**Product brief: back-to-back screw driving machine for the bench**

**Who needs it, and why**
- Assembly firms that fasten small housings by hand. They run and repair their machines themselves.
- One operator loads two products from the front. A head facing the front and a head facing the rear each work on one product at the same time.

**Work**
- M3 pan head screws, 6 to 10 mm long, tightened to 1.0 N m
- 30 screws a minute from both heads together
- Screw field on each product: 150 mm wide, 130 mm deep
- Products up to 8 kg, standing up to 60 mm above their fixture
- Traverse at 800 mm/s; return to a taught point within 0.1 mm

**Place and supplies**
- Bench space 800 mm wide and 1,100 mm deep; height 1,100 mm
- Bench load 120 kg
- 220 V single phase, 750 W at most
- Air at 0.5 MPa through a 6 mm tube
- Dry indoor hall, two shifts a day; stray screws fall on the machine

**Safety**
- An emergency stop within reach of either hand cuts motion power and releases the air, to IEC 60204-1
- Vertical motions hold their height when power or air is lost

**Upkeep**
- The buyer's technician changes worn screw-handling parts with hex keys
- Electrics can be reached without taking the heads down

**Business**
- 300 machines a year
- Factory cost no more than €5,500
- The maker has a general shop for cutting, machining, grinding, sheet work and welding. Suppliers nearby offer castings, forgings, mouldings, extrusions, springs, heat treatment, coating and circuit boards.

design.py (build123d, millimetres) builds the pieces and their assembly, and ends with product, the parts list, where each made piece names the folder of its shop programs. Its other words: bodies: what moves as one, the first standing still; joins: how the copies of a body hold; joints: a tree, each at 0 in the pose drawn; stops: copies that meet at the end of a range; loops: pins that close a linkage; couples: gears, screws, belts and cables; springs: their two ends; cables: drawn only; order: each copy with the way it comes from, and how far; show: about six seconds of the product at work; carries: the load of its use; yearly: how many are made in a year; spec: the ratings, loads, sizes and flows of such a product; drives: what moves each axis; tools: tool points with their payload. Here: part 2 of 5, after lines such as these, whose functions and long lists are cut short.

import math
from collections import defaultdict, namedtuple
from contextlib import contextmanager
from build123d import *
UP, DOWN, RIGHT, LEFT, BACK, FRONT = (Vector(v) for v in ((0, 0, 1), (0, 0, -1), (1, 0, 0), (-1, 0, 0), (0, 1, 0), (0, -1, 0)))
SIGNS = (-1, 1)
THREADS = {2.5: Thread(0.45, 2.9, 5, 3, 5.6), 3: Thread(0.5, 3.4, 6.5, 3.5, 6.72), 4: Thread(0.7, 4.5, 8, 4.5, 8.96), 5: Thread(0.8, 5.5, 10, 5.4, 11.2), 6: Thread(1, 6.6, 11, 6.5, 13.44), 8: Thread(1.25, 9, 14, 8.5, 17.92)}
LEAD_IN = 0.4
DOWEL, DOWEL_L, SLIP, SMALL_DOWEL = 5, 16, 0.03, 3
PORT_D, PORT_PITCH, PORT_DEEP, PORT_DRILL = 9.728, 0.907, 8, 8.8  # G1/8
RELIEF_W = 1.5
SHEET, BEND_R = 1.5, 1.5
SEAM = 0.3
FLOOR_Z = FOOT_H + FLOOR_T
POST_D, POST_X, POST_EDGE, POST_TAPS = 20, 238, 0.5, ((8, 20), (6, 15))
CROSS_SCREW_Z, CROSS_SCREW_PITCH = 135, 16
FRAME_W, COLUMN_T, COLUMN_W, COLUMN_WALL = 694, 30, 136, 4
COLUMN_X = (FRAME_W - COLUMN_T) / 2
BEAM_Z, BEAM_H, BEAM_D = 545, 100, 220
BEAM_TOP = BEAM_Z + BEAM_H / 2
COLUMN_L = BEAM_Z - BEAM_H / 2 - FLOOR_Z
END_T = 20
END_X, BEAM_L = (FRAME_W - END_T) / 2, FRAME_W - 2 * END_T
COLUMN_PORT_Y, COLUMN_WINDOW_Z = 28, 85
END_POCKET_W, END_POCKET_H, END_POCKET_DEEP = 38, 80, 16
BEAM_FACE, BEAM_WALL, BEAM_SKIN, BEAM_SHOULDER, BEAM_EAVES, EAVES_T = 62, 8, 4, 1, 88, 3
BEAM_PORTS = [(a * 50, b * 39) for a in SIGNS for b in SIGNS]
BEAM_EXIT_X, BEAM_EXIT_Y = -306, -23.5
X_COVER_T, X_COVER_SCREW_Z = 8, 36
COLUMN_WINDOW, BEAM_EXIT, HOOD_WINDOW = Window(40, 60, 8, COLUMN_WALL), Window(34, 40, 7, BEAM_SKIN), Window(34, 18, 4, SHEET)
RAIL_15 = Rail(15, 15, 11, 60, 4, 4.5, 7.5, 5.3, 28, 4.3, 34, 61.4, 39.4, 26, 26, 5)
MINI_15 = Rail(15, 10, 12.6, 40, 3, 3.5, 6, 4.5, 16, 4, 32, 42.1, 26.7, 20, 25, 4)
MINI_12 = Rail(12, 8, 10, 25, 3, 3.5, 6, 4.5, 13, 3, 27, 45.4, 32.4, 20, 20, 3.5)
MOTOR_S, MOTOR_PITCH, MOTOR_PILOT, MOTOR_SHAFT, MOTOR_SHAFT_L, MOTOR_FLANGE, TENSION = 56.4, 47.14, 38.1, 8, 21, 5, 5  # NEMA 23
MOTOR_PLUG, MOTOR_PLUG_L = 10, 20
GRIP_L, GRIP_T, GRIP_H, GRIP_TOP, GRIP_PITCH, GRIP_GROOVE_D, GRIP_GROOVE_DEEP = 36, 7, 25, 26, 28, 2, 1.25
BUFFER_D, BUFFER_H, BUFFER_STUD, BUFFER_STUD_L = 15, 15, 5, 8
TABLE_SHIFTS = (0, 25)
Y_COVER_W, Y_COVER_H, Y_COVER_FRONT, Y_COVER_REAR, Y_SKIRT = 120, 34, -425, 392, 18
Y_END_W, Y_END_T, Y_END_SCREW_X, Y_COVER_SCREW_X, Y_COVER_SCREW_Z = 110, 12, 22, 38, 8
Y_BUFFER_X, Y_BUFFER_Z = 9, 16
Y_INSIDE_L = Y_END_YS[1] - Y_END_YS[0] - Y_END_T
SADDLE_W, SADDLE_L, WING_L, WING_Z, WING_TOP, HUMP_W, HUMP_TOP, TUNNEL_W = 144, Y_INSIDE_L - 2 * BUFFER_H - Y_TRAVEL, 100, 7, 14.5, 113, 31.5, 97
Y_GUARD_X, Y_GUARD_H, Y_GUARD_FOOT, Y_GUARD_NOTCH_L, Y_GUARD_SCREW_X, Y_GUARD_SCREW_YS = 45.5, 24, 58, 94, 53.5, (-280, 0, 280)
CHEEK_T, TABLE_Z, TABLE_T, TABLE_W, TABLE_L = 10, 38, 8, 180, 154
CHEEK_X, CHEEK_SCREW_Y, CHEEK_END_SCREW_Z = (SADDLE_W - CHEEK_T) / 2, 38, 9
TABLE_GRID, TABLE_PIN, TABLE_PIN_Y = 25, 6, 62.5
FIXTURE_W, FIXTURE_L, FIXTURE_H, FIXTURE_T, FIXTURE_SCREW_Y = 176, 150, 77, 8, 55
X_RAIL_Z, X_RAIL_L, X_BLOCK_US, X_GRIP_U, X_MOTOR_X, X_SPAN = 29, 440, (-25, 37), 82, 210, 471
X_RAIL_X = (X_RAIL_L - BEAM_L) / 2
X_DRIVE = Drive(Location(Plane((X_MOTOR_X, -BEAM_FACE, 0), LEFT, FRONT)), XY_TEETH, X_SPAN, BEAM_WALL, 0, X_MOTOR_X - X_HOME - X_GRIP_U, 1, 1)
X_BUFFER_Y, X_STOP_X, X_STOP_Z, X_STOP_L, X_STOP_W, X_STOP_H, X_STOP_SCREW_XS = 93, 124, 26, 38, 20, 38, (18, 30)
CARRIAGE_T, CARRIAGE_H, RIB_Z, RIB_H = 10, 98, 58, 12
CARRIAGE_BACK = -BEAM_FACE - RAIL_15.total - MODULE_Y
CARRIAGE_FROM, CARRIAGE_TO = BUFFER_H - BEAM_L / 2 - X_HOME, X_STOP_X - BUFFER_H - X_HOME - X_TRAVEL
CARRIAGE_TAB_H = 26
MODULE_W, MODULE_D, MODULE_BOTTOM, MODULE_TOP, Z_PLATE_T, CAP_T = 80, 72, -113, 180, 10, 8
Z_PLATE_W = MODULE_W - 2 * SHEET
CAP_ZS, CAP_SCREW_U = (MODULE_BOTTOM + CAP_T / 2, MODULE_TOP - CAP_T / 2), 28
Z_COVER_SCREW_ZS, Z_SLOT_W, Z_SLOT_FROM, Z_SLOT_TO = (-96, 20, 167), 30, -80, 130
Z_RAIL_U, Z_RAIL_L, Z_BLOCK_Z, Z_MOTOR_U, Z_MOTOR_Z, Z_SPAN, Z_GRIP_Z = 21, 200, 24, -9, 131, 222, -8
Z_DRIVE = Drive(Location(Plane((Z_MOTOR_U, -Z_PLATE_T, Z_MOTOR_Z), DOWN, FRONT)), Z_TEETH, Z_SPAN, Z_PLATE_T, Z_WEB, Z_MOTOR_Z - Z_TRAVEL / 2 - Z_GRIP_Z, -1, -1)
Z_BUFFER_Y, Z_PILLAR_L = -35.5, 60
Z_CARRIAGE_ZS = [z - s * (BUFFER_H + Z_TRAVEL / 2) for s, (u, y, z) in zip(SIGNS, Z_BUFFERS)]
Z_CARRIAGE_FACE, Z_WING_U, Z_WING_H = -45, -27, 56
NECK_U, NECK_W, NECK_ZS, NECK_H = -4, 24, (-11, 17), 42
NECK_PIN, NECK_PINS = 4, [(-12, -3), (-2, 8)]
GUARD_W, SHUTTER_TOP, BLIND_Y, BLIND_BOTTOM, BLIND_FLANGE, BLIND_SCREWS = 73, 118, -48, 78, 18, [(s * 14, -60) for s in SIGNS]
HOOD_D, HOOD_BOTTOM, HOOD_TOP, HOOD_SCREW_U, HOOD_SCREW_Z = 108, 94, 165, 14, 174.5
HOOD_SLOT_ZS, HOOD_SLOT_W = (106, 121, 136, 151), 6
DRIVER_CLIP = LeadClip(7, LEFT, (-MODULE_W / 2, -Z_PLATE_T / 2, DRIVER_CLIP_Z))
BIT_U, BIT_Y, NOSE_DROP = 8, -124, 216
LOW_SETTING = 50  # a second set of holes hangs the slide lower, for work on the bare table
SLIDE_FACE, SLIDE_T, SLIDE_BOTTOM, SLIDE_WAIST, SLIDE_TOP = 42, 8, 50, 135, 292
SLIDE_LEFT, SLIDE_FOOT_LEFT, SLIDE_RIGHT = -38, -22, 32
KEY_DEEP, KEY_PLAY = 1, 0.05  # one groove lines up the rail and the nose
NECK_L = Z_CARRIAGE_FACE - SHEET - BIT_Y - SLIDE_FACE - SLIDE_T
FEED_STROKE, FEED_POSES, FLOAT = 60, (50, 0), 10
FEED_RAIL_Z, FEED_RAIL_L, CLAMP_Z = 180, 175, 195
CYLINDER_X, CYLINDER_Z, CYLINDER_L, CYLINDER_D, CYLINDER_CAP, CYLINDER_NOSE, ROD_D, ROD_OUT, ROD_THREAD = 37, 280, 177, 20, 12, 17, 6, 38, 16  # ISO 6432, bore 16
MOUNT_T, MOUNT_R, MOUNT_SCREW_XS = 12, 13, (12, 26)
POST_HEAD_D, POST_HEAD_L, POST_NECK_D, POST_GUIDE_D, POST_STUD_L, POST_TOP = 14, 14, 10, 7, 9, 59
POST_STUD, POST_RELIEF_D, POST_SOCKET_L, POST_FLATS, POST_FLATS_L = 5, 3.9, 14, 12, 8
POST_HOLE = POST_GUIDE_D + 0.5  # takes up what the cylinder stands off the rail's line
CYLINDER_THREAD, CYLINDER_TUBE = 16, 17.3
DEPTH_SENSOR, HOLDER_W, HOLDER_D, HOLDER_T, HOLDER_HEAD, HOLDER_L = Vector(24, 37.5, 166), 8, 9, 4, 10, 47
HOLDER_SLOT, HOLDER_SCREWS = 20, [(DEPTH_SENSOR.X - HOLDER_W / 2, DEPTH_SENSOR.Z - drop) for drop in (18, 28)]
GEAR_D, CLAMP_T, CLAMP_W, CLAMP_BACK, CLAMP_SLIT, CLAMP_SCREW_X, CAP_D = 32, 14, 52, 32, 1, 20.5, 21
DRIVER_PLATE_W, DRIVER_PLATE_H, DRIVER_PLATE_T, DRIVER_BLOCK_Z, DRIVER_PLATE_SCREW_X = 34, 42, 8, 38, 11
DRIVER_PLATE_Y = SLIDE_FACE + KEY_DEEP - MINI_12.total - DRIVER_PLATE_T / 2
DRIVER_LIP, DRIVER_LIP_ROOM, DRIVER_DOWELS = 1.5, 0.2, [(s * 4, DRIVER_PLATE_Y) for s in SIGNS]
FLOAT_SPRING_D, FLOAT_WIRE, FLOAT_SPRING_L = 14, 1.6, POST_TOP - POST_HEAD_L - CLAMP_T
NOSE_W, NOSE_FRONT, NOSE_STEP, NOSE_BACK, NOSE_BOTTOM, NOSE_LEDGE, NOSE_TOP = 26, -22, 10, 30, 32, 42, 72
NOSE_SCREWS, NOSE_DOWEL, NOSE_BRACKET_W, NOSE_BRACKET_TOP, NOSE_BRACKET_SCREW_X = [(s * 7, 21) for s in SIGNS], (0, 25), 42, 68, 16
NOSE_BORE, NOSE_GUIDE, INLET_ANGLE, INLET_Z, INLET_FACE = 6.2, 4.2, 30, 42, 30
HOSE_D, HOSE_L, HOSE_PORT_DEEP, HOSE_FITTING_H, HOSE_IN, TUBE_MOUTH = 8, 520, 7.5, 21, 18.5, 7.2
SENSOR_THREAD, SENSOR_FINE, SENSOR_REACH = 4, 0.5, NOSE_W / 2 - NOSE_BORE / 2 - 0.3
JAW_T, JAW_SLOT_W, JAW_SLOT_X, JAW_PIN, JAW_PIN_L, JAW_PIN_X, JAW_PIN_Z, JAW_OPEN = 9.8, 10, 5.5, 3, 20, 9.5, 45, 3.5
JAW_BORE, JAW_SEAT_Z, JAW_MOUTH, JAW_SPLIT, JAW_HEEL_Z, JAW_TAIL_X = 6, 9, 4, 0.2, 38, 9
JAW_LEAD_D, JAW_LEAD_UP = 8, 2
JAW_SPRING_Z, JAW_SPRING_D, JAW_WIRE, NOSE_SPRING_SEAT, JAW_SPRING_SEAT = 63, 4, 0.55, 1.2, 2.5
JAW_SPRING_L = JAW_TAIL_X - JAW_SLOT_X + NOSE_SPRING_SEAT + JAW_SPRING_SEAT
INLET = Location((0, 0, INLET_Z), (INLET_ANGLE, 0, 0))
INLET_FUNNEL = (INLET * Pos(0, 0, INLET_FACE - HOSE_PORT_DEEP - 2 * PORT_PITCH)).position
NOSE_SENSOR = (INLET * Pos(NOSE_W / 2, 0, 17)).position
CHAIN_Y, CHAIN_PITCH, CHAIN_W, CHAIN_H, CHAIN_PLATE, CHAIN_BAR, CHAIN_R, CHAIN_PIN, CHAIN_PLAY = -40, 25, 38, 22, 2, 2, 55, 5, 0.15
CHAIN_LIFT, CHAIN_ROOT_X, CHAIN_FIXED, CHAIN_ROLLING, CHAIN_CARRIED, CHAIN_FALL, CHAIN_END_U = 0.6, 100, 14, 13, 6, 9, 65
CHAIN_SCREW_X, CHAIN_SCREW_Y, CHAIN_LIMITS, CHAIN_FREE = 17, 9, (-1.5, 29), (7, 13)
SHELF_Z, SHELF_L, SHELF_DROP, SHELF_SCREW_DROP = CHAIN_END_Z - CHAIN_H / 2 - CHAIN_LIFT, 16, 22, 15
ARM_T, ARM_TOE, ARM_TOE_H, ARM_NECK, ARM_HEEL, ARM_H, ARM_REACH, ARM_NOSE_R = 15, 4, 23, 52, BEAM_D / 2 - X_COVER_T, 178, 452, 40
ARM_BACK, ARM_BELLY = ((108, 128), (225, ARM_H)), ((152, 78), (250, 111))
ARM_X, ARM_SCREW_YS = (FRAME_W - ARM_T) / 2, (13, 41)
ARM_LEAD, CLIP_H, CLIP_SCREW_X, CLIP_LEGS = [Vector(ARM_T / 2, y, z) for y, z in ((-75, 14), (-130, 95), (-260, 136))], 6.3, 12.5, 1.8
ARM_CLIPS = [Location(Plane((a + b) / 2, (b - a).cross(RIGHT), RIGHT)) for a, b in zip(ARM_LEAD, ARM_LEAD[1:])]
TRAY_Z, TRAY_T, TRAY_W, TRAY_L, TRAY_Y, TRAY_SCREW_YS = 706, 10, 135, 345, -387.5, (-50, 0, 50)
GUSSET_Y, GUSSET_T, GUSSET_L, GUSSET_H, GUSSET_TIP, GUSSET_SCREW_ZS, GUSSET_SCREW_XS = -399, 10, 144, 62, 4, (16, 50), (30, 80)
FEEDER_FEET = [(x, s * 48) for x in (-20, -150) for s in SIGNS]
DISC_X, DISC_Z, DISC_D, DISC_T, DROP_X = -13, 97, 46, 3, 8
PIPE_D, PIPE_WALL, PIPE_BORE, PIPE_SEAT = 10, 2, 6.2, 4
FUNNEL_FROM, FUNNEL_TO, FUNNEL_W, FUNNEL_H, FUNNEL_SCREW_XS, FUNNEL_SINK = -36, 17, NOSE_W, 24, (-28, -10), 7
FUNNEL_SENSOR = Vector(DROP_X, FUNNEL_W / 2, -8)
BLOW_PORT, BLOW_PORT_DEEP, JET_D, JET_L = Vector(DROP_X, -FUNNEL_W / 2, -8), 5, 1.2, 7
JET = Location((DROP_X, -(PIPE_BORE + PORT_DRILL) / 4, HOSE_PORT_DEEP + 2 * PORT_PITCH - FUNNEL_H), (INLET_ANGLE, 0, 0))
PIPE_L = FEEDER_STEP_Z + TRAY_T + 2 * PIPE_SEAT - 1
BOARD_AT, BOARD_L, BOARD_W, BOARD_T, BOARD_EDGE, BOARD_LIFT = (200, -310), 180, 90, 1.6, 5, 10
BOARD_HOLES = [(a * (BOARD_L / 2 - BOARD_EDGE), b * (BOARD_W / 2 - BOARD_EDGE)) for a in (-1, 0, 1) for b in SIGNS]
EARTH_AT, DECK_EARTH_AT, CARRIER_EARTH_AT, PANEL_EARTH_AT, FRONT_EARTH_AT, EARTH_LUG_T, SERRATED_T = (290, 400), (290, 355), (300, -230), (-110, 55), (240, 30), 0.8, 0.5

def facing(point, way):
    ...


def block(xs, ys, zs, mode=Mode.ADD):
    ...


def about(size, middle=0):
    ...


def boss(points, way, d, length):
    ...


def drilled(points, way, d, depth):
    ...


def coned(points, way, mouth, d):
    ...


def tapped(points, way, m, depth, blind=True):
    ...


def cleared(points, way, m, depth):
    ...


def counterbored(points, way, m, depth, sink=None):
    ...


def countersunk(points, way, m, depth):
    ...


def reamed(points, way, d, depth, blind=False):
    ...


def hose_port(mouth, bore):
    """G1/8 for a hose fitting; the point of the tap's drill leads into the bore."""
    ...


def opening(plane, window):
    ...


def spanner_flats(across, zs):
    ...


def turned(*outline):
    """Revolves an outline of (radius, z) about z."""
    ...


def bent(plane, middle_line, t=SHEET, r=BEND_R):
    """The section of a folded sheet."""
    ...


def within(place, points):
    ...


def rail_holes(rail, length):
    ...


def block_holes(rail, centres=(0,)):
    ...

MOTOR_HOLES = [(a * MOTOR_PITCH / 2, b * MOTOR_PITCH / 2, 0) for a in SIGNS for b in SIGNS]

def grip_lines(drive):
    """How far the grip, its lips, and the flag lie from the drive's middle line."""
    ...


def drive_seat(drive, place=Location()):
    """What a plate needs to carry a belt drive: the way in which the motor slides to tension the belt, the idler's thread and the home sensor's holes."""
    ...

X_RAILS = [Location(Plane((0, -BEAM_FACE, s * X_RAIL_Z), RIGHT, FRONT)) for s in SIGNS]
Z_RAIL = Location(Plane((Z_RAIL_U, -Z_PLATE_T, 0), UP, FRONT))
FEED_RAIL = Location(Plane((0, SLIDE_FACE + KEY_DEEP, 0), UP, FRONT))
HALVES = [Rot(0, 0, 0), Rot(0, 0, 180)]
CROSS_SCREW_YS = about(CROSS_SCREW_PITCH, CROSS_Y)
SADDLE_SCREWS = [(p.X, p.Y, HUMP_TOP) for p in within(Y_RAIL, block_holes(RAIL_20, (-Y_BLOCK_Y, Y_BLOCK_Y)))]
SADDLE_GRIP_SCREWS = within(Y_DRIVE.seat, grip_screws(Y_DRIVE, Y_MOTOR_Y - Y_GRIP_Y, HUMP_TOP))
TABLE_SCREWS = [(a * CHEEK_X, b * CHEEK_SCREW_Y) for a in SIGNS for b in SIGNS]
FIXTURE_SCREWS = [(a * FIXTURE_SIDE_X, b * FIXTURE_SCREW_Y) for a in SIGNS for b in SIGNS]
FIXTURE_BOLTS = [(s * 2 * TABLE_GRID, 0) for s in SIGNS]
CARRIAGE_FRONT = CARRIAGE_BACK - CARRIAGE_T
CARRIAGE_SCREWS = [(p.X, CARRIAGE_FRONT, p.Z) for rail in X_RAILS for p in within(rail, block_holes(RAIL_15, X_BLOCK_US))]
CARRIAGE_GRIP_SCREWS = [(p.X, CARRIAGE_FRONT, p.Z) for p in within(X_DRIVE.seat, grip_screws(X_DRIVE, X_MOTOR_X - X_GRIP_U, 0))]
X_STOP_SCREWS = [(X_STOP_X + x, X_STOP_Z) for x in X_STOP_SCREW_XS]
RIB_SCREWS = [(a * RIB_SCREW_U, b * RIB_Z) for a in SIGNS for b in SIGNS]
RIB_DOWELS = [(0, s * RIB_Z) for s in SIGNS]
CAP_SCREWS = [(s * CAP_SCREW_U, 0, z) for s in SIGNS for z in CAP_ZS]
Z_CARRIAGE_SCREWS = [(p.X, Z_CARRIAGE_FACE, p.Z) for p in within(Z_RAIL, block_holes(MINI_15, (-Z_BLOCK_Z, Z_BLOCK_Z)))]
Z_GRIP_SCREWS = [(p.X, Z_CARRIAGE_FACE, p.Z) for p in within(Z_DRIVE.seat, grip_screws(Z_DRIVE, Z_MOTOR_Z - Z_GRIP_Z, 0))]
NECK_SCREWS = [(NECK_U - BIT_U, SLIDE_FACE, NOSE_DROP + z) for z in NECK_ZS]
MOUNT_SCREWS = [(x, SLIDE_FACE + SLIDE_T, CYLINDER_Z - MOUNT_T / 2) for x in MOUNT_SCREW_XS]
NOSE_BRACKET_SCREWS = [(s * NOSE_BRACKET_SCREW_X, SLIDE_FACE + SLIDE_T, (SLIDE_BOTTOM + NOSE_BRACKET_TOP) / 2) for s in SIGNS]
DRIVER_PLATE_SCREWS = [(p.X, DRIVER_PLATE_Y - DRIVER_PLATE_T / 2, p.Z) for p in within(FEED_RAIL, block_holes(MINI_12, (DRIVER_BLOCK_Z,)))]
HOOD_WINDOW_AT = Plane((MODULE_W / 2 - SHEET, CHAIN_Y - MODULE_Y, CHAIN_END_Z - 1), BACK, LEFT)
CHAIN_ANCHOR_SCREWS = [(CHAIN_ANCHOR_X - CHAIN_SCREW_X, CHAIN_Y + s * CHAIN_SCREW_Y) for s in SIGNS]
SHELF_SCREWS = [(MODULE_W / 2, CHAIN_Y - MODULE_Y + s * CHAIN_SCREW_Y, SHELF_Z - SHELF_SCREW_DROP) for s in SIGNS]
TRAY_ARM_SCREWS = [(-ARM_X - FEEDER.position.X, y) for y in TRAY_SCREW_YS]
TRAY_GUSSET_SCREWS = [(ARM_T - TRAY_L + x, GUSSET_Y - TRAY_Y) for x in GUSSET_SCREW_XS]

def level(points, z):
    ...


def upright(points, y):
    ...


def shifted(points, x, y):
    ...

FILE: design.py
def make_y_guard():
    """The wall behind a skirt of the cover, which keeps fingers off the belt; the saddle reaches over it. Its foot stops short of the motor plate."""
    x, t, half = Y_GUARD_X + SHEET / 2, SHEET / 2, Y_INSIDE_L / 2 - SEAM
    with BuildPart() as guard:
        extrude(bent(Plane.XZ, [(x, Y_GUARD_H), (x, t), (Y_GUARD_FOOT, t)]), half, both=True)
        block((0, Y_GUARD_FOOT), (half - Y_GUARD_NOTCH_L, half), (0, WING_Z), Mode.SUBTRACT)
        cleared([(Y_GUARD_SCREW_X, y, SHEET) for y in Y_GUARD_SCREW_YS], UP, 3, SHEET)
    return guard.part


Y_COVER_L = Y_COVER_REAR - Y_COVER_FRONT


def make_y_cover():
    x, y, top, corner = (Y_COVER_W - SHEET) / 2, (Y_COVER_L - SHEET) / 2, Y_COVER_H - SHEET / 2, SHEET + BEND_R + SEAM
    with BuildPart() as cover:
        extrude(bent(Plane.XZ, [(-x, Y_COVER_H - Y_SKIRT), (-x, top), (x, top), (x, Y_COVER_H - Y_SKIRT)]), Y_COVER_L / 2 - corner, both=True)
        extrude(bent(Plane.YZ, [(-y, SEAM), (-y, top), (y, top), (y, SEAM)]), Y_COVER_W / 2 - corner, both=True)
        for way in (FRONT, BACK):
            cleared([(s * Y_COVER_SCREW_X, way.Y * Y_COVER_L / 2, Y_COVER_SCREW_Z) for s in SIGNS], way, 4, SHEET)
    return cover.part


def make_y_saddle():
    """Its hump lies on the blocks under the cover, and its wings come out under the skirts; the rib between blocks and belt meets the buffers."""
    with BuildPart() as saddle:
        block(about(HUMP_W), about(SADDLE_L), (WING_Z, HUMP_TOP))
        block(about(SADDLE_W), about(WING_L), (WING_Z, WING_TOP))
        fillet([e for e in saddle.edges().filter_by(Axis.Z) if abs(e.center().X) == HUMP_W / 2 and abs(e.center().Y) == WING_L / 2], 6.5)
        block(about(TUNNEL_W), about(SADDLE_L), (WING_Z, GRIP_TOP), Mode.SUBTRACT)
        block(about(BUFFER_D, Y_BUFFER_X), about(SADDLE_L), (WING_Z, GRIP_TOP))
        countersunk(SADDLE_SCREWS, UP, 5, HUMP_TOP - GRIP_TOP)
        countersunk(SADDLE_GRIP_SCREWS, UP, 3, HUMP_TOP - GRIP_TOP)
        tapped(level(TABLE_SCREWS, WING_TOP), UP, 5, WING_TOP - WING_Z, blind=False)
        reamed([(s * CHEEK_X, 0, WING_TOP) for s in SIGNS], UP, DOWEL, WING_TOP - WING_Z)
    return saddle.part


CHEEK_H = TABLE_Z - WING_TOP


def make_table_cheek():
    with BuildPart() as cheek:
        block(about(CHEEK_T), about(WING_L), (0, CHEEK_H))
        cleared([(0, s * CHEEK_SCREW_Y, CHEEK_H) for s in SIGNS], UP, 5, CHEEK_H)
        reamed([(0, 0, CHEEK_H)], UP, DOWEL + SLIP, CHEEK_H)
        tapped([(0, -WING_L / 2, CHEEK_END_SCREW_Z)], FRONT, 3, 7)
    return cheek.part


def make_table():
    with BuildPart() as table:
        with BuildSketch():
            RectangleRounded(TABLE_W, TABLE_L, 2)
        extrude(amount=TABLE_T)
        tapped([(a * TABLE_GRID, b * TABLE_GRID, TABLE_T) for a in range(-2, 3) for b in range(-2, 3)], UP, 5, TABLE_T, blind=False)
        for shift in TABLE_SHIFTS:
            countersunk(level(shifted(TABLE_SCREWS, 0, -shift), TABLE_T), UP, 5, TABLE_T)
            reamed([(s * CHEEK_X, -shift, TABLE_T) for s in SIGNS], UP, DOWEL + SLIP, TABLE_T)
        reamed([(0, s * TABLE_PIN_Y, TABLE_T) for s in SIGNS], UP, TABLE_PIN, TABLE_T)
    return table.part


def make_fixture_top():
    with BuildPart() as plate:
        block(about(FIXTURE_W), about(FIXTURE_L), (0, FIXTURE_T))
        countersunk(level(FIXTURE_SCREWS, FIXTURE_T), UP, 3, FIXTURE_T)
    return plate.part


def make_fixture_bottom():
    with BuildPart() as plate:
        block(about(FIXTURE_W), about(FIXTURE_L), (0, FIXTURE_T))
        countersunk(level(FIXTURE_SCREWS, 0), DOWN, 3, FIXTURE_T)
        countersunk(level(FIXTURE_BOLTS, FIXTURE_T), UP, 5, FIXTURE_T)
        reamed([(0, s * TABLE_PIN_Y, 0) for s in SIGNS], DOWN, TABLE_PIN + 0.05, FIXTURE_T)
    return plate.part


FIXTURE_SIDE_H = FIXTURE_H - 2 * FIXTURE_T


def make_fixture_side():
    with BuildPart() as side:
        block(about(FIXTURE_T), about(FIXTURE_L), about(FIXTURE_SIDE_H))
        for way in (UP, DOWN):
            tapped([(0, s * FIXTURE_SCREW_Y, way.Z * FIXTURE_SIDE_H / 2) for s in SIGNS], way, 3, 10)
    return side.part


# ---- Gantry
def column_section():
    """Three chambers, the middle one for the cables, and two screw ports; +x is the outside."""
    ports = [(END_X - COLUMN_X, s * COLUMN_PORT_Y) for s in SIGNS]
    with BuildSketch() as section:
        RectangleRounded(COLUMN_T, COLUMN_W, 1.5)
        RectangleRounded(COLUMN_T - 2 * COLUMN_WALL, COLUMN_W - 2 * COLUMN_WALL, 1, mode=Mode.SUBTRACT)
        with Locations(*((0, y) for x, y in ports)):
            Rectangle(COLUMN_T, COLUMN_WALL)
        with Locations(*((x + 1.5, y) for x, y in ports)):
            RectangleRounded(17, 14, 5)
        with Locations(*ports):
            Circle((8 - THREADS[8].pitch) / 2, mode=Mode.SUBTRACT)
    return section.sketch


def column_piece(side):
    """The left one stands turned half round, so the cross bar's holes lie at its other edge."""
    ports = [(END_X - COLUMN_X, s * COLUMN_PORT_Y) for s in SIGNS]
    with BuildPart() as column:
        extrude(column_section(), COLUMN_L)
        tapped(level(ports, 0), DOWN, 8, 22, blind=False)
        tapped(level(ports, COLUMN_L), UP, 8, 24, blind=False)
        opening(Plane((-COLUMN_T / 2, 0, COLUMN_WINDOW_Z - FLOOR_Z), BACK, LEFT), COLUMN_WINDOW)
        # The heads of the cross bar's screws pass the outer wall and bear on the inner one.
        counterbored([(COLUMN_T / 2, side * y, CROSS_SCREW_Z - FLOOR_Z) for y in CROSS_SCREW_YS], RIGHT, 6, COLUMN_T, COLUMN_T - COLUMN_WALL)
    return column.part


def make_right_column():
    return column_piece(1)


def make_left_column():
    return column_piece(-1)


def beam_section():
    """A box for the two X motors, with eaves over the rails and a screw port in each corner."""
    inner = BEAM_FACE - BEAM_WALL
    with BuildSketch() as section:
        Rectangle(2 * (BEAM_FACE + BEAM_SHOULDER), BEAM_H)
        with Locations(*((0, s * (BEAM_H - EAVES_T) / 2) for s in SIGNS)):
            RectangleRounded(2 * BEAM_EAVES, EAVES_T, 1)
        Rectangle(2 * inner, BEAM_H - 2 * BEAM_SKIN, mode=Mode.SUBTRACT)
        with Locations(*((y * 1.05, z * 1.05) for y, z in BEAM_PORTS)):
            RectangleRounded(17, 15.9, 4)
        with Locations(*BEAM_PORTS):
            Circle((6 - THREADS[6].pitch) / 2, mode=Mode.SUBTRACT)
    return section.sketch


def make_beam():
    """Both faces are alike; the rails lie against the shoulders of a shallow seat."""
    with BuildPart() as beam:
        extrude(Plane.YZ * beam_section(), BEAM_L / 2, both=True)
        for half in HALVES:
            out, end = within(half, [FRONT, LEFT])
            face = Plane(half * X_DRIVE.seat)
            with BuildSketch(face):
                with Locations((X_MOTOR_X, 0)):
                    Rectangle(BEAM_L, 2 * X_RAIL_Z + RAIL_15.w)
            extrude(amount=BEAM_SHOULDER, mode=Mode.SUBTRACT)
            drive_seat(X_DRIVE, half)
            for rail in X_RAILS:
                tapped(within(half * rail * Pos(X_RAIL_X, 0, 0), rail_holes(RAIL_15, X_RAIL_L)), out, 4, BEAM_WALL, blind=False)
            tapped(within(half, upright(X_STOP_SCREWS, -BEAM_FACE)), out, 5, BEAM_WALL, blind=False)
            tapped(within(half, [(-BEAM_L / 2, y, z) for y, z in BEAM_PORTS]), end, 6, 16, blind=False)
            tapped(within(half, level([CHAIN_ANCHOR_SCREWS[1]], BEAM_H / 2)), UP, 3, BEAM_SKIN, blind=False)
            tapped(within(half, level([CHAIN_ANCHOR_SCREWS[0]], BEAM_H / 2)), UP, 3, 5)
            opening(Plane(half * Pos(BEAM_EXIT_X, BEAM_EXIT_Y, BEAM_H / 2)), BEAM_EXIT)
    return beam.part


def make_end_block():
    """As it stands at the left end: +x meets the beam."""
    wide, top = BEAM_D - 2 * X_COVER_T, BEAM_H / 2
    with BuildPart() as end:
        block(about(END_T), about(wide), about(BEAM_H))
        with BuildSketch(Plane.YZ.offset(END_T / 2)):  # the cables pass from the column into the beam
            with Locations((0, -top)):
                RectangleRounded(END_POCKET_W, 2 * END_POCKET_H, 7)
        extrude(amount=-END_POCKET_DEEP, mode=Mode.SUBTRACT)
        counterbored([(-END_T / 2, y, z) for y, z in BEAM_PORTS], LEFT, 6, END_T)
        counterbored([(0, s * COLUMN_PORT_Y, top) for s in SIGNS], UP, 8, BEAM_H, BEAM_H - END_POCKET_H)
        tapped([(END_X - ARM_X, -y, top) for y in ARM_SCREW_YS], UP, 6, 15)
        tapped([(END_T / 2, -X_BUFFER_Y, 0)], RIGHT, BUFFER_STUD, 12)
        for way in (FRONT, BACK):
            tapped([(0, way.Y * wide / 2, s * X_COVER_SCREW_Z) for s in SIGNS], way, 4, 10)
    return end.part


def make_x_cover():
    """A flat bar that slides out sideways behind the head; its origin is the middle of its face."""
    with BuildPart() as cover:
        block(about(FRAME_W), (0, X_COVER_T), about(BEAM_H))
        cleared([(a * END_X, 0, b * X_COVER_SCREW_Z) for a in SIGNS for b in SIGNS], FRONT, 4, X_COVER_T)
    return cover.part


def make_x_stop():
    """Holds the buffer at the far end of an X axis; its origin is on the beam's face, under the buffer's seat."""
    with BuildPart() as stop:
        block((0, X_STOP_L), (-X_STOP_H, 0), about(X_STOP_W))
        countersunk([(x, -X_STOP_H, 0) for x in X_STOP_SCREW_XS], FRONT, 5, X_STOP_H)
        tapped([(0, BEAM_FACE - X_BUFFER_Y, 0)], LEFT, BUFFER_STUD, 10)
    return stop.part


def make_x_carriage():
    """Its two ribs reach over and under the cover."""
    pad, line, tab = CARRIAGE_BACK + RAIL_15.total - GRIP_TOP, -grip_lines(X_DRIVE)[0], about(GRIP_L + 2, X_GRIP_U)
    with BuildPart() as carriage:
        with BuildSketch(Plane.XZ.offset(-CARRIAGE_BACK)) as plate:
            with Locations((CARRIAGE_FROM, 0)):
                Rectangle(CARRIAGE_TO - CARRIAGE_FROM, CARRIAGE_H, align=(Align.MIN, Align.CENTER))
            Rectangle(Z_PLATE_W, 2 * RIB_Z + RIB_H)
            with Locations((0, line)):
                Rectangle(tab[1], CARRIAGE_TAB_H, align=(Align.MIN, Align.CENTER))
            fillet([v for v in plate.vertices() if abs(abs(v.X) - Z_PLATE_W / 2) < 0.1 and abs(v.Y) < RIB_Z or abs(v.X - CARRIAGE_TO) < 0.1 and abs(v.Y) < X_RAIL_Z], 6.5)
        extrude(amount=CARRIAGE_T)
        for s in SIGNS:
            block(about(Z_PLATE_W), (0, CARRIAGE_FRONT), about(RIB_H, s * RIB_Z))
        block(tab, (CARRIAGE_BACK, pad), about(GRIP_T + 3, line))
        counterbored(CARRIAGE_SCREWS, FRONT, 4, CARRIAGE_T)
        counterbored(CARRIAGE_GRIP_SCREWS, FRONT, 3, pad - CARRIAGE_FRONT)
        tapped(upright(RIB_SCREWS, 0), FRONT, 5, 14)
        reamed(upright(RIB_DOWELS, 0), FRONT, DOWEL, DOWEL_L / 2, blind=True)
    return carriage.part


# ---- Z modules
def make_z_plate():
    with BuildPart() as plate:
        block(about(Z_PLATE_W), (-Z_PLATE_T, 0), (MODULE_BOTTOM, MODULE_TOP))
        drive_seat(Z_DRIVE)
        counterbored(upright(RIB_SCREWS, -Z_PLATE_T), FRONT, 5, Z_PLATE_T)
        reamed(upright(RIB_DOWELS, 0), BACK, DOWEL + SLIP, Z_PLATE_T)
        tapped(within(Z_RAIL, rail_holes(MINI_15, Z_RAIL_L)) + [(s * HOOD_SCREW_U, -Z_PLATE_T, HOOD_SCREW_Z) for s in SIGNS], FRONT, 3, Z_PLATE_T, blind=False)
        countersunk(CAP_SCREWS, BACK, 3, Z_PLATE_T)
        for way in (LEFT, RIGHT):
            tapped([(way.X * Z_PLATE_W / 2, -Z_PLATE_T / 2, z) for z in Z_COVER_SCREW_ZS], way, 3, 6)
        tapped([Vector(DRIVER_CLIP.screw) + RIGHT * SHEET], LEFT, 3, 6)
    return plate.part


def make_z_cap():
    deep = MODULE_D - SHEET - SEAM - Z_PLATE_T
    with BuildPart() as cap:
        block(about(Z_PLATE_W - 2 * SEAM), (-deep, 0), about(CAP_T))
        fillet(cap.edges().filter_by(Axis.Z).group_by(Axis.Y)[0], 2)
        tapped([(s * CAP_SCREW_U, 0, 0) for s in SIGNS], BACK, 3, 9)
        tapped(level(shifted(BLIND_SCREWS, 0, Z_PLATE_T), -CAP_T / 2), DOWN, 3, 5.5)
        tapped([(Z_RAIL_U, Z_BUFFER_Y + Z_PLATE_T, CAP_T / 2)], UP, BUFFER_STUD, CAP_T, blind=False)
    return cap.part


def make_shutter():
    """Rides under the neck, and keeps fingers in the cover's slot off the belt."""
    with BuildPart() as shutter:
        block(about(GUARD_W), (-SHEET, 0), (-Z_WING_H / 2, SHUTTER_TOP))
        fillet(shutter.edges().filter_by(Axis.Y), 3)
        cleared([(NECK_U, 0, z) for z in NECK_ZS], BACK, 5, SHEET)
        drilled(upright(NECK_PINS, 0), BACK, NECK_PIN + 0.3, SHEET)
    return shutter.part


def make_slot_blind():
    """Hangs from the upper cap in front of the pulley; the shutter passes behind it."""
    t, top = SHEET / 2, MODULE_TOP - CAP_T
    with BuildPart() as blind:
        extrude(bent(Plane.YZ, [(BLIND_Y - t, BLIND_BOTTOM), (BLIND_Y - t, top - t), (BLIND_Y - BLIND_FLANGE, top - t)]), GUARD_W / 2, both=True)
        cleared(level(BLIND_SCREWS, top), UP, 3, SHEET)
    return blind.part


def make_z_cover():
    x, y = (MODULE_W - SHEET) / 2, SHEET / 2 - MODULE_D
    with BuildPart() as cover:
        extrude(bent(Plane.XY.offset(MODULE_BOTTOM), [(-x, 0), (-x, y), (x, y), (x, 0)]), MODULE_TOP - MODULE_BOTTOM, dir=UP)
        with BuildSketch(Plane.XZ.offset(MODULE_D)):
            with Locations((NECK_U, Z_SLOT_FROM)):
                RectangleRounded(Z_SLOT_W, Z_SLOT_TO - Z_SLOT_FROM, 2, align=(Align.CENTER, Align.MIN))
        extrude(amount=-SHEET, mode=Mode.SUBTRACT)
        cleared([(MODULE_W / 2, -Z_PLATE_T / 2, z) for z in Z_COVER_SCREW_ZS], RIGHT, 3, MODULE_W)
        cleared([DRIVER_CLIP.screw], LEFT, 3, SHEET)
    return cover.part


def make_motor_hood():
    """Open below; the chain's cables come in through its +x side."""
    x, y, top, corner = (MODULE_W - SHEET) / 2, HOOD_D - SHEET / 2, HOOD_TOP - SHEET / 2, SHEET + BEND_R + SEAM
    with BuildPart() as hood:
        extrude(bent(Plane.YZ, [(SHEET / 2, MODULE_TOP), (SHEET / 2, top), (y, top), (y, HOOD_BOTTOM)]), MODULE_W / 2 - corner, both=True)
        extrude(bent(Plane.XZ.offset(-corner), [(-x, HOOD_BOTTOM), (-x, top), (x, top), (x, HOOD_BOTTOM)]), HOOD_D - 2 * corner, dir=BACK)
        for s in SIGNS:  # pressed down, the sides bear on the Z cover's edges
            block(about(SHEET, s * x), (SEAM, corner), (HOOD_BOTTOM, HOOD_TOP - 2 * corner))
        for face, middle, length in ((Plane.XZ.offset(-HOOD_D + SHEET / 2), 0, 58), (Plane.YZ.offset(-x), HOOD_D / 2, 76), (Plane.YZ.offset(x), 30, 36)):
            with BuildSketch(face):
                with Locations(*((middle, z) for z in HOOD_SLOT_ZS)):
                    SlotOverall(length, HOOD_SLOT_W)
            extrude(amount=SHEET, both=True, mode=Mode.SUBTRACT)
        opening(HOOD_WINDOW_AT, HOOD_WINDOW)
        cleared(SHELF_SCREWS, RIGHT, 3, SHEET)
        cleared([(s * HOOD_SCREW_U, SHEET, HOOD_SCREW_Z) for s in SIGNS], BACK, 3, SHEET)
    return hood.part


def make_chain_shelf():
    """Its origin is the middle of its outer corner."""
    t = SHEET / 2
    with BuildPart() as shelf:
        extrude(bent(Plane.XZ, [(t, -SHELF_DROP), (t, -t), (SHELF_L, -t)]), CHAIN_W / 2, both=True)
        cleared([(SHEET, s * CHAIN_SCREW_Y, -SHELF_SCREW_DROP) for s in SIGNS], RIGHT, 3, SHEET)
        cleared([(CHAIN_END_U - CHAIN_SCREW_X - MODULE_W / 2, s * CHAIN_SCREW_Y, 0) for s in SIGNS], UP, 3, SHEET)
    return shelf.part


def make_z_carriage():
    """Its pad lies on the blocks, its wing holds the belt grip, and its ends meet the buffers."""
    pad, wing = -Z_PLATE_T - MINI_15.total, -Z_PLATE_T - GRIP_TOP
    left, right = about(MINI_15.block_w + 1, Z_RAIL_U)
    with BuildPart() as carriage:
        block((left, right), (Z_CARRIAGE_FACE, pad), Z_CARRIAGE_ZS)
        block((Z_WING_U, left), (Z_CARRIAGE_FACE, wing), about(Z_WING_H))
        fillet([e for e in carriage.edges().filter_by(Axis.Y) if e.center().X == left and abs(e.center().Z) == Z_WING_H / 2], 5.5)
        counterbored(Z_CARRIAGE_SCREWS, FRONT, 3, pad - Z_CARRIAGE_FACE, 6.5)
        counterbored(Z_GRIP_SCREWS, FRONT, 3, wing - Z_CARRIAGE_FACE)
        tapped([(NECK_U, Z_CARRIAGE_FACE, z) for z in NECK_ZS], FRONT, 5, wing - Z_CARRIAGE_FACE, blind=False)
        reamed(upright(NECK_PINS, Z_CARRIAGE_FACE), FRONT, NECK_PIN, 6, blind=True)
    return carriage.part


def make_z_neck():
    """Comes out through the cover's slot."""
    with BuildPart() as neck:
        block(about(NECK_W), (-NECK_L, 0), about(NECK_H, sum(NECK_ZS) / 2))
        cleared([(0, 0, z) for z in NECK_ZS], BACK, 5, NECK_L)
        reamed(upright(shifted(NECK_PINS, -NECK_U, 0), 0), BACK, NECK_PIN + SLIP, NECK_L)
    return neck.part


# ---- Driver units
def make_slide_plate():
    with BuildPart() as plate:
        with BuildSketch(Plane.XZ.offset(-SLIDE_FACE)) as outline:
            step = SLIDE_FOOT_LEFT - SLIDE_LEFT
            Polygon((SLIDE_FOOT_LEFT, SLIDE_BOTTOM), (SLIDE_RIGHT, SLIDE_BOTTOM), (SLIDE_RIGHT, SLIDE_TOP), (SLIDE_LEFT, SLIDE_TOP), (SLIDE_LEFT, SLIDE_WAIST + step), (SLIDE_FOOT_LEFT, SLIDE_WAIST), align=None)
            fillet([v for v in outline.vertices() if v.Y == SLIDE_WAIST], 8)
        extrude(amount=-SLIDE_T)
        block(about(MINI_12.w + KEY_PLAY), (SLIDE_FACE, SLIDE_FACE + KEY_DEEP), (SLIDE_BOTTOM, SLIDE_TOP), Mode.SUBTRACT)
        tapped(within(FEED_RAIL * Pos(FEED_RAIL_Z, 0, 0), rail_holes(MINI_12, FEED_RAIL_L)) + upright(HOLDER_SCREWS, SLIDE_FACE), FRONT, 3, SLIDE_T, blind=False)
        for rise in (0, LOW_SETTING):
            counterbored([Vector(p) + UP * rise for p in NECK_SCREWS], FRONT, 5, SLIDE_T)
            reamed(upright(shifted(NECK_PINS, -BIT_U, NOSE_DROP + rise), SLIDE_FACE + SLIDE_T), BACK, NECK_PIN + SLIP, SLIDE_T)
        countersunk(MOUNT_SCREWS + NOSE_BRACKET_SCREWS, BACK, 4, SLIDE_T)
    return plate.part


def make_cylinder_mount():
    """Its origin is the cylinder's shoulder; the hole takes the ISO 6432 nose, M16 x 1.5, with its nut below."""
    left, right, foot = MOUNT_SCREW_XS[0] - 6 - CYLINDER_X, SLIDE_RIGHT - CYLINDER_X, 24
    with BuildPart() as mount:
        with BuildSketch() as outline:
            Polygon((-MOUNT_R, 0), (MOUNT_R, 0), (MOUNT_R, 10), (right, SLIDE_FACE - 6), (right, SLIDE_FACE), (left, SLIDE_FACE), (left, foot), (-MOUNT_R, foot), align=None)
            fillet([v for v in outline.vertices() if (v.X, v.Y) in ((-MOUNT_R, foot), (right, SLIDE_FACE - 6))], 5.5)
            Circle(MOUNT_R)
        extrude(amount=-MOUNT_T)
        drilled([(0, 0, 0)], UP, CYLINDER_THREAD + 0.2, MOUNT_T)
        tapped([(x - CYLINDER_X, SLIDE_FACE, -MOUNT_T / 2) for x in MOUNT_SCREW_XS], BACK, 4, 10)
    return mount.part


def make_spring_post():
    """Screws on the piston rod; the driver's clamp floats on it. z = 0 is the seat of its washer."""
    head, neck, guide, under = POST_HEAD_D / 2, POST_NECK_D / 2, POST_GUIDE_D / 2, POST_TOP - POST_HEAD_L
    stud, relief, edge = POST_STUD / 2, POST_RELIEF_D / 2, POST_EDGE
    with BuildPart() as post:
        turned((0, -POST_STUD_L), (stud - edge, -POST_STUD_L), (stud, edge - POST_STUD_L), (stud, -RELIEF_W), (relief, -RELIEF_W), (relief, 0), (guide, 0), (guide, CLAMP_T + FLOAT),
               (neck, CLAMP_T + FLOAT), (neck, under), (head, under), (head, POST_TOP - edge), (head - edge, POST_TOP), (0, POST_TOP))
        tapped([(0, 0, POST_TOP)], UP, ROD_D, POST_SOCKET_L)
        spanner_flats(POST_FLATS, (POST_TOP - POST_FLATS_L, POST_TOP))
    return post.part


def coil(outer, wire, length):
    with BuildPart() as spring:
        boss([(0, 0, 0)], UP, outer, length)
        drilled([(0, 0, length)], UP, outer - 2 * wire, length)
    return spring.part


def make_float_spring():
    return coil(FLOAT_SPRING_D, FLOAT_WIRE, FLOAT_SPRING_L)

def make_jaw_spring():
    return coil(JAW_SPRING_D, JAW_WIRE, JAW_SPRING_L)


def make_driver_plate():
    """Its two lips straddle the guide block; the left one is pushed against the block's reference edge as the screws are tightened."""
    front, back = about(DRIVER_PLATE_T, DRIVER_PLATE_Y)
    with BuildPart() as plate:
        block(about(DRIVER_PLATE_W), (front, back + DRIVER_LIP), (CLAMP_T, CLAMP_T + DRIVER_PLATE_H))
        block((-MINI_12.block_w / 2, MINI_12.block_w / 2 + DRIVER_LIP_ROOM), (back, back + DRIVER_LIP), (CLAMP_T, CLAMP_T + DRIVER_PLATE_H), Mode.SUBTRACT)
        counterbored(DRIVER_PLATE_SCREWS, FRONT, 3, DRIVER_PLATE_T, 3)
        tapped([(s * DRIVER_PLATE_SCREW_X, DRIVER_PLATE_Y, CLAMP_T) for s in SIGNS], DOWN, 4, 7)
        reamed(level(DRIVER_DOWELS, CLAMP_T), DOWN, SMALL_DOWEL, DOWEL_L / 2, blind=True)
    return plate.part


def make_sensor_holder():
    """Slides in its slot until the sensor sees the guide block's edge just as a screw is home."""
    xs, top = (DEPTH_SENSOR.X - HOLDER_W, DEPTH_SENSOR.X), DEPTH_SENSOR.Z + HOLDER_HEAD / 2
    with BuildPart() as holder:
        block(xs, (SLIDE_FACE - HOLDER_T, SLIDE_FACE), (top - HOLDER_L, top))
        block(xs, (SLIDE_FACE - HOLDER_D, SLIDE_FACE), (top - HOLDER_HEAD, top))
        with BuildSketch(Plane.XZ.offset(-SLIDE_FACE)):
            with Locations((sum(xs) / 2, sum(z for x, z in HOLDER_SCREWS) / 2)):
                SlotCenterToCenter(HOLDER_SLOT, THREADS[3].clear, rotation=90)
        extrude(amount=HOLDER_T, mode=Mode.SUBTRACT)
        drilled([DEPTH_SENSOR], RIGHT, SENSOR_THREAD, HOLDER_W)  # M4 x 0.5
    return holder.part


def make_driver_clamp():
    """Half of the driver's seat, with an ear for the spring post."""
    slit, half, ear = CLAMP_SLIT / 2, CLAMP_W / 2, 9
    with BuildPart() as clamp:
        with BuildSketch() as outline:
            Polygon((-half, slit), (CYLINDER_X - ear, slit), (CYLINDER_X - ear, -ear), (CYLINDER_X + ear, -ear), (CYLINDER_X + ear, 8), (half, CLAMP_BACK), (-half, CLAMP_BACK), align=None)
            fillet([v for v in outline.vertices() if (v.X, v.Y) == (CYLINDER_X - ear, slit)], 3.2)
            fillet(outline.vertices().group_by(Axis.Y)[0], 6)
            Circle(GEAR_D / 2, mode=Mode.SUBTRACT)
        extrude(amount=CLAMP_T)
        drilled([(CYLINDER_X, 0, CLAMP_T)], UP, POST_HOLE, CLAMP_T)
        cleared([(s * DRIVER_PLATE_SCREW_X, DRIVER_PLATE_Y, CLAMP_T) for s in SIGNS], UP, 4, CLAMP_T)
        reamed(level(DRIVER_DOWELS, CLAMP_T), UP, SMALL_DOWEL + SLIP, CLAMP_T)
        tapped([(s * CLAMP_SCREW_X, slit, CLAMP_T / 2) for s in SIGNS], FRONT, 4, 11)
    return clamp.part


def make_clamp_cap():
    with BuildPart() as cap:
        block(about(CLAMP_W), (-CAP_D, -CLAMP_SLIT / 2), (0, CLAMP_T))
        drilled([(0, 0, CLAMP_T)], UP, GEAR_D, CLAMP_T)
        counterbored([(s * CLAMP_SCREW_X, -CAP_D, CLAMP_T / 2) for s in SIGNS], FRONT, 4, CAP_D)
    return cap.part


def make_nose_bracket():
    """Its tongue lies in the rail's groove; its front face keeps the jaws' pins in."""
    with BuildPart() as bracket:
        with BuildSketch(Plane.XY.offset(NOSE_LEDGE)):
            right = [(NOSE_W / 2, NOSE_STEP), (NOSE_BRACKET_W / 2, NOSE_BACK - 4), (NOSE_BRACKET_W / 2, SLIDE_FACE)]
            Polygon(*right, *((-x, y) for x, y in reversed(right)), align=None)
        extrude(amount=NOSE_BRACKET_TOP - NOSE_LEDGE)
        block(about(MINI_12.w), (SLIDE_FACE, SLIDE_FACE + KEY_DEEP - 0.2), (NOSE_LEDGE, NOSE_BRACKET_TOP))
        tapped(level(NOSE_SCREWS, NOSE_LEDGE), DOWN, 4, 12)
        reamed(level([NOSE_DOWEL], NOSE_LEDGE), DOWN, SMALL_DOWEL, DOWEL_L / 2, blind=True)
        tapped([(x, SLIDE_FACE, z) for x, y, z in NOSE_BRACKET_SCREWS], BACK, 4, 10)
    return bracket.part


def make_nose():
    """The screw comes down the slanted bore under the drawn-in bit and falls into the jaws, which shut against the floors of their slots."""
    mouth, pins = Plane(INLET * Pos(0, 0, INLET_FACE)), [(s * JAW_PIN_X, NOSE_STEP, JAW_PIN_Z) for s in SIGNS]
    with BuildPart() as nose:
        block(about(NOSE_W), (NOSE_FRONT, NOSE_STEP), (NOSE_BOTTOM, NOSE_TOP))
        block(about(NOSE_W), (NOSE_STEP, NOSE_BACK), (NOSE_BOTTOM, NOSE_LEDGE))
        with Locations(mouth):
            Box(2 * NOSE_W, 2 * NOSE_W, NOSE_W, align=(Align.CENTER, Align.CENTER, Align.MIN), mode=Mode.SUBTRACT)
        for way in (LEFT, RIGHT):
            block((way.X * JAW_SLOT_X, way.X * NOSE_W), about(JAW_SLOT_W), (NOSE_BOTTOM, NOSE_TOP), Mode.SUBTRACT)
            drilled([(way.X * JAW_SLOT_X, 0, JAW_SPRING_Z)], way, JAW_SPRING_D + 0.3, NOSE_SPRING_SEAT)
        drilled([(0, 0, NOSE_BOTTOM)], DOWN, NOSE_BORE, INLET_Z + 3.5 - NOSE_BOTTOM)
        drilled([(0, 0, NOSE_BOTTOM)], DOWN, NOSE_GUIDE, NOSE_TOP - NOSE_BOTTOM)
        drilled([mouth.origin], mouth.z_dir, NOSE_BORE, INLET_FACE)
        hose_port(mouth, NOSE_BORE)
        coned([INLET_FUNNEL], mouth.z_dir, PORT_DRILL, NOSE_BORE)  # the tip of a leaning screw slides off it into the bore
        drilled([NOSE_SENSOR], RIGHT, SENSOR_THREAD, NOSE_W / 2)  # M4 x 0.5, open to the bore below the fitting
        counterbored(level(NOSE_SCREWS, NOSE_BOTTOM), DOWN, 4, NOSE_LEDGE - NOSE_BOTTOM)
        reamed(level([NOSE_DOWEL], NOSE_LEDGE), UP, SMALL_DOWEL + SLIP, NOSE_LEDGE - NOSE_BOTTOM)
        drilled(pins, BACK, JAW_PIN + SLIP, JAW_PIN_L + 0.5)
        drilled(pins, BACK, JAW_PIN - 0.2, NOSE_STEP - NOSE_FRONT)  # a pin stops on the step, and is pushed out from the front
    return nose.part


def make_jaw():
    """The one on the +x side; the screw's head rests on the seat at the end of the bore and cams the pair open. Its heel shuts on the nose before it meets the other jaw."""
    under, outer, top, knee = NOSE_BOTTOM - 1, NOSE_W / 2, JAW_SPRING_Z + 4, (JAW_TAIL_X, JAW_PIN_Z + 11)
    with BuildPart() as jaw:
        with BuildSketch(Plane.XZ) as outline:
            Polygon((JAW_SPLIT, 0), (4, 0), (6, 8), (7, 22), (outer, under - 1), (outer, top), (JAW_TAIL_X, top), knee, (JAW_SLOT_X + 0.7, JAW_PIN_Z + 3), (JAW_SLOT_X, JAW_HEEL_Z), (JAW_SLOT_X, under),
                    (JAW_SPLIT, under), align=None)
            fillet([v for v in outline.vertices() if (v.X, v.Y) in ((7, 22), knee)], 3)
        extrude(amount=JAW_T / 2, both=True)
        drilled([(0, 0, under)], UP, JAW_BORE, under - JAW_SEAT_Z)
        with Locations((0, 0, JAW_SEAT_Z)):
            Sphere(JAW_BORE / 2, rotation=(0, 0, 180), mode=Mode.SUBTRACT)
        with Locations((0, 0, under + JAW_LEAD_UP)):
            Sphere(JAW_LEAD_D / 2, rotation=(0, 0, 180), mode=Mode.SUBTRACT)
        drilled([(0, 0, under)], UP, JAW_MOUTH, under)
        drilled([(JAW_PIN_X, JAW_T / 2, JAW_PIN_Z)], BACK, JAW_PIN + 0.1, JAW_T)
        drilled([(JAW_TAIL_X, 0, JAW_SPRING_Z)], LEFT, JAW_SPRING_D + 0.3, JAW_SPRING_SEAT)
    return jaw.part


# ---- Feeder mounts
def make_feeder_arm():
    """The front one, which sweeps forward and up from the beam's left end; z = 0 is its foot."""
    under = TRAY_Z - BEAM_TOP
    with BuildPart() as arm:
        with BuildSketch(Plane((0, 0, 0), FRONT, LEFT)) as outline:
            with BuildLine():
                Polyline((ARM_HEEL, 0), (ARM_TOE, 0), (ARM_TOE, ARM_TOE_H), (ARM_NECK, ARM_TOE_H))
                ThreePointArc((ARM_NECK, ARM_TOE_H), *ARM_BACK)
                Polyline(ARM_BACK[1], (ARM_REACH, ARM_H), (ARM_REACH, under), ARM_BELLY[1])
                ThreePointArc(ARM_BELLY[1], ARM_BELLY[0], (ARM_HEEL, 0))
            make_face()
            fillet([v for v in outline.vertices() if (round(v.X), round(v.Y)) == (ARM_REACH, ARM_H)], ARM_NOSE_R)
            fillet([v for v in outline.vertices() if (round(v.X), round(v.Y)) == (ARM_NECK, ARM_TOE_H)], 5.5)
        extrude(amount=ARM_T / 2, both=True)
        counterbored([(0, -y, ARM_TOE_H) for y in ARM_SCREW_YS], UP, 6, ARM_TOE_H)
        counterbored([(-ARM_T / 2, GUSSET_Y, under + z) for z in GUSSET_SCREW_ZS], LEFT, 5, ARM_T)
        tapped([(0, TRAY_Y + y, under) for y in TRAY_SCREW_YS], DOWN, 5, 12)
        tapped([p for clip in ARM_CLIPS for p in within(clip, [(CLIP_SCREW_X, 0, 0)])], RIGHT, 5, 10)
    return arm.part


def make_feeder_tray():
    """Its origin is the middle of its free end, on top."""
    with BuildPart() as tray:
        block((-TRAY_L, 0), about(TRAY_W), (-TRAY_T, 0))
        countersunk(level(TRAY_ARM_SCREWS + TRAY_GUSSET_SCREWS, -TRAY_T), DOWN, 5, TRAY_T)
        countersunk(level(FEEDER_FEET, -TRAY_T), DOWN, 4, TRAY_T)
        tapped([(x, 0, -TRAY_T) for x in FUNNEL_SCREW_XS], DOWN, 4, TRAY_T, blind=False)
    return tray.part


def make_gusset():
    with BuildPart() as gusset:
        with BuildSketch(Plane.XZ):
            Polygon((0, 0), (GUSSET_L, 0), (GUSSET_L, GUSSET_TIP), (16, GUSSET_H), (0, GUSSET_H), align=None)
        extrude(amount=GUSSET_T / 2, both=True)
        tapped([(0, 0, z) for z in GUSSET_SCREW_ZS], LEFT, 5, 12)
        tapped([(x, 0, 0) for x in GUSSET_SCREW_XS], DOWN, 5, 12)
    return gusset.part


def funnel_body():
    """z = 0 meets the tray."""
    with BuildPart() as body:
        block((FUNNEL_FROM, FUNNEL_TO), about(FUNNEL_W), (-FUNNEL_H, 0))
        drilled([(DROP_X, 0, 0)], UP, PIPE_BORE, FUNNEL_H)
        drilled([(DROP_X, 0, 0)], UP, PIPE_D + 0.1, PIPE_SEAT)
        counterbored([(x, 0, -FUNNEL_H) for x in FUNNEL_SCREW_XS], DOWN, 4, FUNNEL_H, FUNNEL_SINK)
    return body.part


def make_funnel_block():
    """Joins the drop pipe to the drop hose, and holds the sensor that sees each screw pass; a slanted jet then blows the screw along the hose."""
    body = funnel_body()
    with BuildPart() as funnel:
        add(body)
        hose_port(Plane(facing((DROP_X, 0, -FUNNEL_H), DOWN)), PIPE_BORE)
        tapped([BLOW_PORT], FRONT, 5, BLOW_PORT_DEEP)
        with Locations(JET * Pos(0, 0, JET_L)):
            Cylinder(JET_D / 2, JET_L + 1, align=(Align.CENTER, Align.CENTER, Align.MAX), mode=Mode.SUBTRACT)
        drilled([FUNNEL_SENSOR], BACK, SENSOR_THREAD, FUNNEL_W / 2)  # M4 x 0.5
    return funnel.part


def make_drop_pipe():
    """A tube with a funnel at its top, so that no screw's head catches on the joint."""
    with BuildPart() as tube:
        add(coil(PIPE_D, PIPE_WALL, PIPE_L))
        coned([(0, 0, PIPE_L)], UP, TUBE_MOUTH, PIPE_D - 2 * PIPE_WALL)
    return tube.part


def make_interface_board():
    with BuildPart() as board:
        block(about(BOARD_L), about(BOARD_W), (0, BOARD_T))
        drilled(level(BOARD_HOLES, BOARD_T), UP, 3.2, BOARD_T)
    return board.part


# ---- Bought parts
HEADS = {  # head diameter and height, key
    "ISO4762": {2.5: (4.5, 2.5, 2), 3: (5.5, 3, 2.5), 4: (7, 4, 3), 5: (8.5, 5, 4), 6: (10, 6, 5), 8: (13, 8, 6)},
    "ISO7380": {3: (5.7, 1.65, 2), 4: (7.6, 2.2, 2.5), 5: (9.5, 2.75, 3), 6: (10.5, 3.3, 4)},
    "ISO10642": {3: (6.72, 1.86, 2), 4: (8.96, 2.48, 2.5), 5: (11.2, 3.1, 3), 6: (13.44, 3.72, 4)},
    "ISO4026": {4: (4, 0, 2)},
}
NUTS = {3: (5.5, 2.4), 4: (7, 3.2), 5: (8, 4.7), 6: (10, 3)}  # across flats, height; the M6 is a thin nut


def hexagon(across, z0, z1, mode=Mode.ADD):
    with BuildSketch(Plane.XY.offset(z0)) as outline:
        RegularPolygon(across / 2, 6, major_radius=False)
    extrude(outline.sketch, z1 - z0, mode=mode)


def make_screw(standard, m, length):
    d, k, key = HEADS[standard][m]
    r, tip = m / 2, 0.1 * m
    head = {"ISO4762": [(r, 0), (d / 2, 0), (d / 2, k - tip), (d / 2 - tip, k), (0, k)], "ISO7380": [(r, 0), (d / 2, 0), (d / 2, 0.15 * k), (0.42 * d, 0.55 * k), (0.3 * d, 0.88 * k), (0.2 * d, k), (0, k)],
            "ISO10642": [(r, -k), (d / 2, 0), (0, 0)], "ISO4026": [(r, 0), (0, 0)]}[standard]
    with BuildPart() as screw:
        turned((0, -length), (r - tip, -length), (r, tip - length), *head)
        hexagon(key, head[-1][1] - 0.4 * m, head[-1][1], Mode.SUBTRACT)
    return screw.part


def make_nut(m, across=None, high=None):
    across, high = (across, high) if across else NUTS[m]
    with BuildPart() as nut:
        hexagon(across, 0, high)
        drilled([(0, 0, high)], UP, m, high)
    return nut.part


def make_lock_nut(m):
    across, high = NUTS[m]
    with BuildPart() as nut:
        boss([(0, 0, 0)], UP, across - 0.5, high + 1.5)
        hexagon(across, 0, high)
        drilled([(0, 0, 0)], DOWN, m, high + 1.5)
    return nut.part


WASHER_T = 1


def make_washer():
    return coil(10, (10 - 5.3) / 2, WASHER_T)  # ISO 7089 M5


def make_serrated_washer():
    with BuildPart() as washer:
        add(coil(8, (8 - 4.3) / 2, SERRATED_T))
        with PolarLocations(4, 11):
            Box(1.6, 0.4, 4 * SERRATED_T, mode=Mode.SUBTRACT)
    return washer.part


def make_dowel(d, length):
    with BuildPart() as dowel:
        boss([(0, 0, 0)], UP, d, length)
        chamfer(dowel.edges().filter_by(GeomType.CIRCLE), 0.1 * d)
    return dowel.part


def make_foot(d, tip, high, m, stud):
    with BuildPart() as foot:
        turned((0, -high), (tip / 2, -high), (d / 2, -1.5), (d / 2, 0), (m / 2, 0), (m / 2, stud), (0, stud))
    return foot.part


def make_buffer():
    """z = 0 is its steel backing."""
    r, stud = BUFFER_D / 2, BUFFER_STUD / 2
    with BuildPart() as buffer:
        turned((0, -BUFFER_STUD_L), (stud, -BUFFER_STUD_L), (stud, 0), (r, 0), (r, BUFFER_H - 1), (r - 1, BUFFER_H), (0, BUFFER_H))
    return buffer.part


def rail_section(rail, play):
    w, n, h = rail.w / 2 + play, rail.waist / 2 + play, rail.h
    right = [(w, -play), (w, h * 0.45), (n, h * 0.58), (n, h * 0.68), (w, h * 0.8), (w, h * 0.95 + play), (w - h * 0.05, h + play)]
    with BuildSketch(Plane.YZ) as section:
        Polygon(*right, *((-y, z) for y, z in reversed(right)), align=None)
    return section.sketch


def make_rail(rail, length):
    tops = [(x, y, rail.h) for x, y, z in rail_holes(rail, length)]
    with BuildPart() as bar:
        extrude(rail_section(rail, 0), length / 2, both=True)
        drilled(tops, UP, rail.hole, rail.h)
        drilled(tops, UP, rail.head, rail.sink)
    return bar.part


def make_rail_block(rail):
    with BuildPart() as runner:
        block(about(rail.steel_l), about(rail.block_w), (rail.gap, rail.total))
        block(about(rail.block_l), about(rail.block_w - 1), (rail.gap, rail.total - 1))
        extrude(rail_section(rail, 0.05), rail.block_l, both=True, mode=Mode.SUBTRACT)
        drilled(block_holes(rail), UP, rail.screw, rail.deep)
    return runner.part


def make_stepper(length, braked):
    """Flange, stator, and behind it the encoder, with the plug on its back; or the brake and the encoder, with the plug at +y."""
    with BuildPart() as motor:
        block(about(MOTOR_S), about(MOTOR_S), (-length, 0))
        chamfer(motor.edges().filter_by(Axis.Z), 3)
        with Locations(*((x + math.copysign(2.2, x), y + math.copysign(2.8, y), -MOTOR_FLANGE) for x, y, z in MOTOR_HOLES)):  # the stator keeps a nut from turning
            Box(14, 14, length, align=(Align.CENTER, Align.CENTER, Align.MAX), mode=Mode.SUBTRACT)
        boss([(0, 0, 0)], UP, MOTOR_PILOT, 1.6)
        if braked:
            block((-18, 7), (0, MOTOR_S / 2 + MOTOR_PLUG), (-length, MOTOR_PLUG_L - length))
        else:
            block(about(MOTOR_PLUG_L), about(MOTOR_PLUG_L), (-length - MOTOR_PLUG, -length))
        drilled(MOTOR_HOLES, UP, 5.1, MOTOR_FLANGE)
        drilled([(0, 0, 1.6)], UP, MOTOR_SHAFT + 0.1, 21.6)
        drilled([(0, 0, -20)], UP, 30, 30)
    return motor.part


def make_stepper_rotor():
    shaft = MOTOR_SHAFT
    with BuildPart() as rotor:
        turned((0, -49.9), (14.8, -49.9), (14.8, -20.1), (shaft / 2, -20.1), (shaft / 2, MOTOR_SHAFT_L - LEAD_IN), (shaft / 2 - LEAD_IN, MOTOR_SHAFT_L), (0, MOTOR_SHAFT_L))
        block((shaft / 2 - 0.5, shaft), about(shaft), (3, MOTOR_SHAFT_L), Mode.SUBTRACT)
    return rotor.part
